**Insulated three-pole busbar for two NH fuse switch-disconnectors**

**Who needs it and why**
- Panel builders mount two size 00 NH fuse switch-disconnectors side by side and feed both from one set of cables.
- They need a ready-made insulated busbar that joins like phases, fitted with the devices' own screws.

**Ratings**
- 160 A, 400 V AC, 50 Hz, in cabinet air from -25 to +55 °C.
- 6 kV impulse, pollution degree 3, to IEC 61439-1: clearance at least 5.5 mm, creepage at least 6.3 mm.
- 50 kA conditional fault current, behind a 160 A fuse that limits the peak to 15 kA.
- At most 13 W lost at full current, warm.
- Insulating body to UL 94 V-0.

**What it fits**
- Devices 106 mm wide, touching. Each has three M8 terminals 23 mm apart; like phases are 106 mm apart.
- All six pads lie in one plane. Washers are up to 17 mm across. There is 9 mm of room beyond the screw centres.
- Terminal covers reach 36 mm from the screw centres towards the busbar. Its body stays outside them, and a test finger must not reach live metal there.

**Room and handling**
- No longer than the two devices, 212 mm.
- Up to 80 mm back from the screw centres; from 13 mm below the pad plane to 7 mm above it.
- At most 0.45 kg, since only the terminals carry it.
- A hand pressing down or pulling back at mid-length with 150 N must not bend it permanently or pull it apart.

**Volume and cost**
- 20,000 a year.
- Manufacturing cost at most €12.

**Design reasoning**

**What the brief fixes**

The six screw positions are given, so the lugs come in the order L1, L2, L3, L1, L2, L3. Each phase has to pass the other two on its way to the second device. The hard cases are heat at 160 A, the fault peak of 15 kA, and creepage where the phases cross.

**Copper first**

1. *Lug width.* At 23 mm pitch, 5.5 mm of clearance and 0.5 mm of combined end play allow lugs of up to 17 mm. I take 16.5 mm, which leaves 6.5 mm of air, or 6.0 mm with the play taken up.

2. *Section.* The strip is 2.2 mm thick and the long spine of each conductor is 16 mm wide, so it has 35.2 mm².
   - The path from hole to hole is about 215 mm. Warm, it has 0.215 × 0.022 / 35.5 = 0.133 mΩ, and three phases lose 3 × 160² × 0.133 mΩ = 10.2 W. With crowding at the holes I count 11 W.
   - A 25 mm² section would lose over 14 W, above the limit.
   - A 50 mm² section would run cooler, but raises the copper from about 300 g to 430 g and the product to about 0.50 kg, over the mass limit.

3. *One piece per phase.* Each conductor is a spine with two lugs, blanked from half-hard copper strip. Riveted or welded lugs would waste less strip but add two joints per phase that can heat. The copper stays bare, because the cost aim leaves no room for plating that the joints do not need.

**Getting three phases past each other**

4. *Spines stacked flat.* I weigh three layouts.
   - Side by side, three 16 mm spines need 48 mm before any insulation. Between the covers and the back limit there are 44 mm.
   - On edge, a spine is 16 mm high. A lug crossing over it adds 2.2 mm, and insulation between them about 1.4 mm. That makes 19.6 mm before any outer wall, in a room of 20 mm.
   - Flat and stacked, three 2.4 mm chambers, two 1.4 mm partitions and two 3 mm walls make 16 mm. This wins.

5. *Steps bring the lugs level.* The spines lie at 3.8 mm pitch. L3 is flat, L2 steps up 3.8 mm and L1 7.6 mm. The inside bend radius is one thickness, 2.2 mm. Two 90° bends at that radius already rise 6.6 mm, which suits L1 but not L2, so L2 steps at 60°.

6. *Reach.* The screw holes are 42 mm ahead of the housing, which keeps it 6 mm clear of the covers. The holes are 8.4 mm for M8, 8 mm from the tips.

**Keeping the phases apart**

7. *Notches and creepage.* The lugs leave through six notches in the housing's open side, each 4.5 mm deep. Behind a notch the partition still reaches 5.6 mm past the spines. Creepage from a lug to the next spine is 5.6 + 1.4 = 7.0 mm. A notch 1 mm deeper would leave 6.0 mm and fail.

8. *Sleeves over the gap.* Bare copper would show between housing and covers. Heat-shrink tube with a 1.2 mm wall covers each lug from 1 mm short of the notch floor to 14 mm ahead of the housing, which is 8 mm under the cover. Tongues 2.1 mm wide stand between the three notches of each device.

**Holding 15 kA in a plastic channel**

9. *Wall thickness.* By the rule for round wires, neighbouring spines push apart with 2×10⁻⁷ × 15,000² / 0.0038 = 11.8 N/mm. For flat strips this wide and this close it is about half, 5.6 N/mm.
   - The outer wall bends over 8.4 mm: 5.6 × 8.4 / (3²/6) = 31 MPa.
   - The back wall is also pulled lengthwise. At 3 mm it would see 5.6 × 9.9 / 1.5 + 5.6 / 3 = 39 MPa, so it is 4 mm thick and sees 5.6 × 10.4 / (4²/6) + 5.6 / 4 = 23 MPa.
   - Polycarbonate yields at about 60 MPa cold and 40 MPa hot. Outer walls of 2.5 mm would reach about 45 MPa.

10. *Material.* I estimate 91 °C in the copper at 55 °C ambient. Rigid PVC is cheaper but softens below that, so the housing and caps are V-0 polycarbonate.

11. *Extruded, not moulded.* A mould would need three 26.5 mm deep blades, and half a degree of draft would open each chamber by 0.46 mm at its mouth. An extrusion has parallel chambers, and its die can also draw a bead in each chamber floor that presses the spine under the roof with 0.04 mm of grip. A mould opening at the mouth could not release that bead. The die also costs less, which serves the cost aim.

**Closing the ends and taking a pull**

12. *Keyed caps.* Pulling the housing back would draw it off the spines. Each cap therefore has fingers in front of the three spines, and the outer two are keyed into grooves in the housing walls. Each finger takes 25 N of a 150 N pull. The middle one has no key, and a load at its tip bends it most: at 1.2 mm thick it would see 35 MPa, close to the hot yield. The fingers are therefore 1.8 mm thick, which gives 25 × 9 / (1.8 × 5.7²/6) = 23 MPa. Epoxy only stops the caps sliding out lengthwise. Clips would need extra windows cut in the housing. The housing section is symmetrical where the cap fits, so one cap serves both ends.

**How each piece is made**

- Conductors: blanked and pierced from 2.2 mm strip, with the combs of a second run interleaved with the first to save copper. L1 and L2 are stepped across the rolling direction. All are tumbled, so that no burr cuts a sleeve.
- Housing: extruded, sawn to 204 mm, notched from the open side. The notch corners have a 2.2 mm radius for the cutter.
- End caps: injection moulded in a two-plate tool, with half a degree of draft and no undercut. The fingers may leave faint sink marks on the outer face.
- Bought: 19/6 heat-shrink tube rated for 125 °C, cut to about 18, 19 and 22 mm, and epoxy for 120 °C.

**Order of assembly**

1. Slide two sleeves over the lug tips of each conductor and shrink them.
2. Push L3 into the top chamber, then L2, then L1. The stepped lugs of L2 and L1 close the way to the chambers above.
3. Align the six holes on a pin fixture.
4. Put epoxy on the cap keys and push on both caps.
5. Test continuity of each phase and insulation between phases.

**Check against the brief**

- Terminals: holes are 23 and 106 mm apart, with the pads in one plane as drawn. Met. The busbar does not fit devices with terminals 33 mm apart, so I will measure the devices before tools are cut.
- Room: 208 mm long, 72.5 mm back from the screws, 10.8 mm below the pads and 5.2 mm above, 8 mm beyond the screws, against 212, 80, 13, 7 and 9 mm. Met.
- Mass: 0.372 kg of 0.45 kg. Met.
- Loss: 11 W of 13 W. Met by calculation.
- 160 A at 55 °C: to be tested. At 4.5 A/mm² the copper works hard.
- Cold, -25 °C: from 20 °C the housing shrinks 198 × 45 × (65 - 17) × 10⁻⁶ = 0.43 mm more than the copper, within 0.5 mm of end play. The 0.07 mm left is too little for the length tolerances of a sawn housing, so the end play must grow before release; the clearance between lugs has 0.5 mm to spare for it.
- Clearance: 6.0 mm between lugs with play taken up, and 6.0 mm between 17 mm washers. Met.
- Creepage: 7.0 mm nominal from lug to spine, and about 6.9 mm from lug to lug across a tongue. I estimate 6.3 mm with every tolerance at its worst, which leaves nothing to spare. Met as drawn, but not shown at the worst: the tolerances have to be added up before release, and the first housings measured.
- Fault current: to be type-tested. The outer walls reach 31 MPa, against a hot yield of 40 MPa, and the rating does not hold behind a larger fuse. The stress peak at the 0.4 mm radius of the chamber corners comes on top and has yet to be calculated; if it is too high, the walls must be thicker. A wall that bursts lets live spines meet.
- V-0: not shown yet. The housing thins to 0.9 mm below the notches, so the compound for it and the caps must be rated V-0 at that thickness.
- Test finger: to be tested, above all at the 1 mm of bare lug by each notch floor.
- Hand load at mid-length: pressing on the back edge gives 150 × 64 / (6 × 16.5 × 2.2²/6) = 120 MPa in the lugs at the washers, if all six share it evenly. Half-hard copper yields near 200 MPa, so the inner lugs, which take more than their 25 N share, could take up to 42 N. Their real share has to be worked out before this is shown; above 42 N the lugs must be thicker. The same push at one end puts about 220 N on the nearer three lugs and would bend them. That stays open: the buyer must say whether a hand may lean there; if so, the housing needs a support.
- Pull: the keys take it, not the glue. I estimate 23 MPa in the fingers, against a hot yield of 40 MPa. To be tested, because if they break, the housing comes off live copper.
- Grip on the spines: an extrusion at the wide end of its tolerance may leave slight play; the die then needs a higher bead.
- Cost: not costed, so €12 at 20,000 a year is not shown; strip, parts, tools and assembly need quotes. Bare copper, interleaved blanks, an extruded housing and one cap for both ends serve it.

design.py (build123d, millimetres) builds the pieces and their assembly, and ends with product, the parts list, where each made piece names the folder of its shop programs. Its other words: bodies: what moves as one, the first standing still; joins: how the copies of a body hold; order: each copy with the way it comes from, and how far; stands: false if it is held, hung or bolted down; mounted: what a wall, door or bench holds; along: threaded on before the wire is fixed; part_of: the larger machine; yearly: how many are made in a year; spec: the ratings, loads, sizes and flows of such a product; tools: tool points with their payload.

FILE: design.py
"""Insulated three-pole link busbar, 35 mm2, for two size 00 NH fuse switch-disconnectors."""
from math import cos, radians, sin

from build123d import *


LENGTH = 208
DEVICE_PITCH = 106  # like phase to like phase
POLE_PITCH = 23

# Conductors, of half-hard strip
THICK = 2.2
LUG_WIDTH = 16.5  # 6.5 of air between phases; 6 with all the end play taken up
SPINE_WIDTH = 16
LUG_REACH = 50  # ahead of the housing
BOLT_HOLE = 8.4  # lug M8, for the screw terminal of an NH 00 device
HOLE_TO_TIP = 8
TIP_R = 0.5
CORNER_R = 1  # lug roots and spine ends
BEND_R = THICK  # the bends lie across the rolling direction
SPINE_PLAY = 0.1  # to the fingers of the caps
END_PLAY = 0.25  # to the ribs of the caps
STEPS = {"L1": (2, 90), "L2": (1, 60), "L3": (0, 0)}  # chambers below the lugs, angle of the step

# Housing: y = 0 is its open side
DEPTH = 30.5
WALL = 3
BACK_WALL = 4  # it is bent and pulled when a fault drives the outer walls apart
MOUTH_WALL = 2  # the outer walls taper to this at the open side
PARTITION = 1.4
SLOT = 2.4  # chamber for one spine
BEAD_R = 0.75  # a bead on the floor of each chamber presses the spine flat under its roof
BEAD_GRIP = 0.04  # the walls spring apart by this, and grip with about 130 N
KEYWAY_Y = 4.2  # a keyway in each outer wall runs from here to the spines
KEYWAY_WALL = 1.6
LIP_WIDTH = 3
LIP_STEP = 1  # the bottom wall has the same lip, so that one cap fits both ends
PARTITION_Y = 1.5  # the partitions end behind the tabs of the caps
EDGE_R = 0.4
NOTCH_DEPTH = 4.5  # leaves 7 of creepage from a lug to the next spine, and runs out into the keyways
NOTCH_PLAY = 1  # beside a sleeve
NOTCH_BOTTOM, NOTCH_TOP = 1.9, 14.5  # 0.3 clear of the sleeves
NOTCH_R = 2.2

# Heat-shrink sleeves
SLEEVE_WALL = 1.2
SLEEVE_REACH = 14
SLEEVE_ROOM = 1  # along the lug, from the sleeve to the floor of its notch
SHRINK_GRIP = 0.02

# End caps
CAP_THICK = 2
CAP_SEAM = 0.2  # by which the cap lies under the top and the bottom of the profile
CAP_CORNER_R = 0.3
CAP_EDGE_R = 0.25
TAB_LENGTH = 4
CAP_PLAY = 0.1  # glue line
RIB_THICK = 1.2
RIB_WIDTH = 12
RIB_LENGTH = 3  # keeps the spines back from the ends of the partitions
FINGER_LENGTH = 9
FINGER_THICK = 1.8  # they keep the housing on the spines when a hand pulls it
DRAFT = 0.5

CHAMBER_PITCH = SLOT + PARTITION
HEIGHT = 2 * (WALL + CHAMBER_PITCH) + SLOT
CHAMBER_Z = [HEIGHT / 2 + i * CHAMBER_PITCH for i in (-1, 0, 1)]
HOUSING_LENGTH = LENGTH - 2 * CAP_THICK
CHAMBER_DEPTH = DEPTH - BACK_WALL
SPINE_LENGTH = HOUSING_LENGTH - 2 * (RIB_LENGTH + END_PLAY)
SPINE_BACK = CHAMBER_DEPTH - EDGE_R  # it seats in the rounded corner of its chamber
SPINE_FRONT = SPINE_BACK - SPINE_WIDTH
SPINE_Y = SPINE_BACK - SPINE_WIDTH / 2
LUG_Z = HEIGHT - WALL - THICK / 2
HOLE_Y = HOLE_TO_TIP - LUG_REACH
MID_R = BEND_R + THICK / 2
NOTCH_WIDTH = LUG_WIDTH + 2 * (SLEEVE_WALL + NOTCH_PLAY)
NOTCH_HEIGHT = NOTCH_TOP - NOTCH_BOTTOM
NOTCH_Z = NOTCH_BOTTOM + NOTCH_HEIGHT / 2
LUG_X = {phase: [(i - 1) * POLE_PITCH + side * DEVICE_PITCH / 2 for side in (-1, 1)] for i, phase in enumerate(STEPS)}
NOTCH_X = sorted(x for pair in LUG_X.values() for x in pair)


def drop_of(phase):
    return STEPS[phase][0] * CHAMBER_PITCH


def lug_path(phase, front, back):
    """Middle line of a lug between two values of y. Its step ends at the floor of the notch."""
    drop, angle = drop_of(phase), STEPS[phase][1]
    a = radians(angle)
    with BuildLine() as path:
        if drop:
            straight = (drop - 2 * MID_R * (1 - cos(a))) / sin(a)
            flat = Line((front, 0), (NOTCH_DEPTH - 2 * MID_R * sin(a) - straight * cos(a), 0))
            knee = JernArc(flat @ 1, flat % 1, MID_R, -angle)
            riser = PolarLine(knee @ 1, straight, -angle)
            heel = JernArc(riser @ 1, riser % 1, MID_R, angle)
            Line(heel @ 1, (back, -drop))
        else:
            Line((front, 0), (back, 0))
    return Plane.YZ * path.wire()


def sleeve_path(phase):
    """It follows the lug round both bends and in under the top wall."""
    path = lug_path(phase, -SLEEVE_REACH, SPINE_FRONT)
    return path.trim(0, 1 - (SPINE_FRONT - NOTCH_DEPTH + SLEEVE_ROOM) / path.length)


def make_conductor(phase):
    """A spine with two lugs; z = 0 is the middle of the lugs."""
    path = lug_path(phase, -LUG_REACH, SPINE_FRONT)
    with BuildPart() as lug:
        with BuildSketch(Plane.XZ.offset(LUG_REACH)):
            Rectangle(LUG_WIDTH, THICK)
        sweep(path=path)
        fillet(lug.edges().filter_by(Axis.Z).group_by(Axis.Y)[0], TIP_R)
        with Locations((0, HOLE_Y)):
            Hole(BOLT_HOLE / 2)
    with BuildPart() as conductor:
        with Locations((0, SPINE_Y, -drop_of(phase))):
            Box(SPINE_LENGTH, SPINE_WIDTH, THICK)
        with Locations(*[(x, 0) for x in LUG_X[phase]]):
            add(lug.part)
        rows = conductor.edges().filter_by(Axis.Z).filter_by(GeomType.LINE).group_by(Axis.Y)
        fillet(rows[-2] + rows[-1], CORNER_R)  # lug roots and spine ends
    return conductor.part


def make_sleeve(phase):
    """Heat-shrink tube as shrunk on the root of a lug."""
    path = sleeve_path(phase)
    with BuildPart() as sleeve:
        with BuildSketch(Plane.XZ.offset(SLEEVE_REACH)):
            RectangleRounded(LUG_WIDTH + 2 * SLEEVE_WALL, THICK + 2 * SLEEVE_WALL, SLEEVE_WALL)
            Rectangle(LUG_WIDTH - SHRINK_GRIP, THICK - SHRINK_GRIP, mode=Mode.SUBTRACT)
        sweep(path=path)
    return sleeve.part


def housing_section():
    """The extruded section, as (y, z): three chambers between two outer walls, each with a lip and a keyway."""
    left = (Align.MIN, Align.CENTER)
    lip = [(0, 0), (LIP_WIDTH, 0), (LIP_WIDTH, LIP_STEP), (0, LIP_STEP)]
    keyway = [(0, MOUTH_WALL), (KEYWAY_Y, WALL), (KEYWAY_Y, KEYWAY_WALL), (SPINE_FRONT, KEYWAY_WALL),
              (SPINE_FRONT, CHAMBER_Z[0]), (0, CHAMBER_Z[0])]
    with BuildSketch() as section:
        Rectangle(DEPTH, HEIGHT, align=(Align.MIN, Align.MIN))
        with Locations(*[(0, z) for z in CHAMBER_Z]):
            Rectangle(CHAMBER_DEPTH, SLOT, align=left, mode=Mode.SUBTRACT)
        with Locations((0, HEIGHT / 2)):
            Rectangle(PARTITION_Y, HEIGHT - 2 * WALL, align=left, mode=Mode.SUBTRACT)
        for outline in (lip, keyway):
            Polygon(*outline, align=None, mode=Mode.SUBTRACT)
            Polygon(*[(y, HEIGHT - z) for y, z in reversed(outline)], align=None, mode=Mode.SUBTRACT)
        lip_roots = [section.vertices().sort_by_distance((LIP_WIDTH, z))[0] for z in (LIP_STEP, HEIGHT - LIP_STEP)]
        fillet(section.vertices() - lip_roots, EDGE_R)
        with Locations(*[(SPINE_Y, z + SLOT / 2 - THICK + BEAD_GRIP) for z in CHAMBER_Z]):
            Circle(BEAD_R, align=(Align.CENTER, Align.MAX))
    return section.sketch


def make_housing():
    section = housing_section()
    with BuildPart() as housing:
        with BuildSketch(Plane.YZ):
            add(section)
        extrude(amount=HOUSING_LENGTH / 2, both=True)
        # A notch for each sleeve, through the partitions and the upper lip
        with BuildSketch(Plane.XZ), Locations(*[(x, NOTCH_Z) for x in NOTCH_X]):
            RectangleRounded(NOTCH_WIDTH, NOTCH_HEIGHT, NOTCH_R)
        extrude(amount=-NOTCH_DEPTH, mode=Mode.SUBTRACT)
        with Locations(*[(x, 0, HEIGHT / 2) for x in NOTCH_X]):
            Box(NOTCH_WIDTH, LIP_WIDTH, HEIGHT, align=(Align.CENTER, Align.MIN, Align.MIN), mode=Mode.SUBTRACT)
    return housing.part


def make_end_cap():
    """Fits either end. z = 0 lies on the end of the housing, +z points into it, x runs to its back."""
    left = (Align.MIN, Align.CENTER)
    key_front, finger_back = KEYWAY_Y + CAP_PLAY, SPINE_FRONT - SPINE_PLAY
    key_face = HEIGHT / 2 - KEYWAY_WALL - CAP_PLAY
    leg = key_face - CHAMBER_PITCH + FINGER_THICK / 2
    tab_wall = MOUTH_WALL + (WALL - MOUTH_WALL) * PARTITION_Y / KEYWAY_Y
    with BuildPart() as cap:
        with BuildSketch() as plate:
            Rectangle(DEPTH, HEIGHT - 2 * LIP_STEP, align=left)
            with Locations((LIP_WIDTH, 0)):
                Rectangle(DEPTH - LIP_WIDTH, HEIGHT - 2 * CAP_SEAM, align=left)
            fillet(plate.vertices(), CAP_CORNER_R)
        extrude(amount=-CAP_THICK, taper=DRAFT)
        fillet(cap.edges().group_by(Axis.Z)[0], CAP_EDGE_R)
        # A finger in front of each spine; the outer two are angles, whose flat legs are keys in the keyways
        with BuildSketch():
            with Locations(*[(key_front, i * (key_face - FINGER_THICK / 2)) for i in (-1, 0, 1)]):
                Rectangle(finger_back - key_front, FINGER_THICK, align=left)
            with Locations(*[(finger_back - FINGER_THICK, i * (key_face - leg / 2)) for i in (-1, 1)]):
                Rectangle(FINGER_THICK, leg, align=left)
        extrude(amount=FINGER_LENGTH)
        with BuildSketch(), Locations(*[(SPINE_Y, z - HEIGHT / 2) for z in CHAMBER_Z]):  # a rib stops the end of each spine
            Rectangle(RIB_WIDTH, RIB_THICK)
        extrude(amount=RIB_LENGTH)
        draft(cap.faces().filter_by(Axis.Z, reverse=True).filter_by_position(Axis.Z, 0, FINGER_LENGTH), Plane.XY, DRAFT)
        inside = cap.edges().filter_by_position(Axis.X, KEYWAY_Y, SPINE_BACK).filter_by_position(Axis.Z, 0, FINGER_LENGTH)
        fillet(inside.filter_by_position(Axis.Y, -key_face - CAP_PLAY, key_face + CAP_PLAY), CAP_EDGE_R)  # roots, corners and tips
        with BuildSketch():  # the tab that closes the corner of the open side
            Rectangle(PARTITION_Y - CAP_PLAY, HEIGHT - 2 * (tab_wall + CAP_PLAY), align=left)
        extrude(amount=TAB_LENGTH, taper=DRAFT)
    return cap.part


if __name__ == "__main__":
    cap = make_end_cap()
    sleeves = {phase: make_sleeve(phase) for phase in STEPS}
    assembly = Compound(children=[
        Location((0, 0, 0)) * make_housing(),  # Housing-1
        Location((0, 0, LUG_Z)) * make_conductor("L1"),  # Conductor L1-1
        Location((0, 0, LUG_Z)) * make_conductor("L2"),  # Conductor L2-1
        Location((0, 0, LUG_Z)) * make_conductor("L3"),  # Conductor L3-1
        *[Location((x, 0, LUG_Z)) * sleeves["L1"] for x in LUG_X["L1"]],  # Sleeve L1
        *[Location((x, 0, LUG_Z)) * sleeves["L2"] for x in LUG_X["L2"]],  # Sleeve L2
        *[Location((x, 0, LUG_Z)) * sleeves["L3"] for x in LUG_X["L3"]],  # Sleeve L3
        Location((-HOUSING_LENGTH / 2, 0, HEIGHT / 2), (0, 90, 90)) * cap,  # End cap-1
        Location((HOUSING_LENGTH / 2, 0, HEIGHT / 2), (0, -90, 90)) * cap,  # End cap-2
    ])

GREY = "#e0e1df plastic"
product = {
    "name": "Insulated three-pole busbar for two NH 00 devices",
    "yearly": 20000,
    "pieces": {
        "Housing": {"folder": "housing", "material": "PC V0", "finish": GREY},
        **{f"Conductor {p}": {"folder": f"conductor_{p.lower()}", "material": "copper ETP", "finish": "copper"} for p in STEPS},
        **{f"Sleeve {p}": {"bought": f"heat-shrink tube 19/6, medium wall, flame-retardant, 1 kV, 125 C, cut to {sleeve_path(p).length:.0f}",
                           "material": "polyolefin", "finish": GREY, "grams": 1} for p in STEPS},
        "End cap": {"folder": "end_cap", "material": "PC V0", "finish": GREY},
    },
    "bodies": {"busbar": ["Housing-1"]},
    "joins": [
        *[[f"Sleeve {p}-{n}", f"Conductor {p}-1", "press"] for p in STEPS for n in (1, 2)],
        *[[f"End cap-{n}", "Housing-1", "glue"] for n in (1, 2)],  # the keys bear a pull; epoxy for 120 C keeps them in
    ],
    "order": [
        *[{"group": p, "steps": [
            {"put": [f"Conductor {p}-1"]},
            {"put": [f"Sleeve {p}-1", f"Sleeve {p}-2"], "along": f"Conductor {p}-1"},  # slid over the tips, then shrunk
        ]} for p in STEPS],
        {"put": ["Housing-1"]},
        *[{"put": [f"@{p}"], "from": [0, -1, 0], "travel": 80} for p in reversed(STEPS)],  # top chamber first
        {"put": ["End cap-1"], "from": [-1, 0, 0], "travel": 15},
        {"put": ["End cap-2"], "from": [1, 0, 0], "travel": 15},
    ],
    "stands": False,
    "mounted": [f"Conductor {p}-1" for p in STEPS],  # by the terminal screws of the two devices
    "part_of": "distribution board with two NH 00 fuse switch-disconnectors",  # their terminals are taken to be 23 apart
    "spec": {
        "mates": [[f"Conductor {p}-1", "lug M8", [x, HOLE_Y, LUG_Z - THICK / 2], [0, 0, -1]] for p in STEPS for x in LUG_X[p]],
        "swap": {"pull": [0, 0, 1], "grip": "Housing-1", "release": "six M8 terminal screws", "live": False, "tools": True},
        "volts": 400, "amps": 160, "hz": 50, "bil_kv": 6, "cooling": "AN", "ip": 0,
        "ka": 50,  # only behind a 160 A fuse in the feed, which cuts the peak to 15 kA
        "watts_lost": 11,  # hot, from hole to hole; half of it in the spines
        "loads": [{"on": "Housing-1", "newtons": 150, "way": way} for way in ([0, 0, -1], [0, 1, 0])],  # a hand leans or pulls
        "size": [LENGTH, DEPTH + LUG_REACH, HEIGHT], "grams": 372,
    },
}
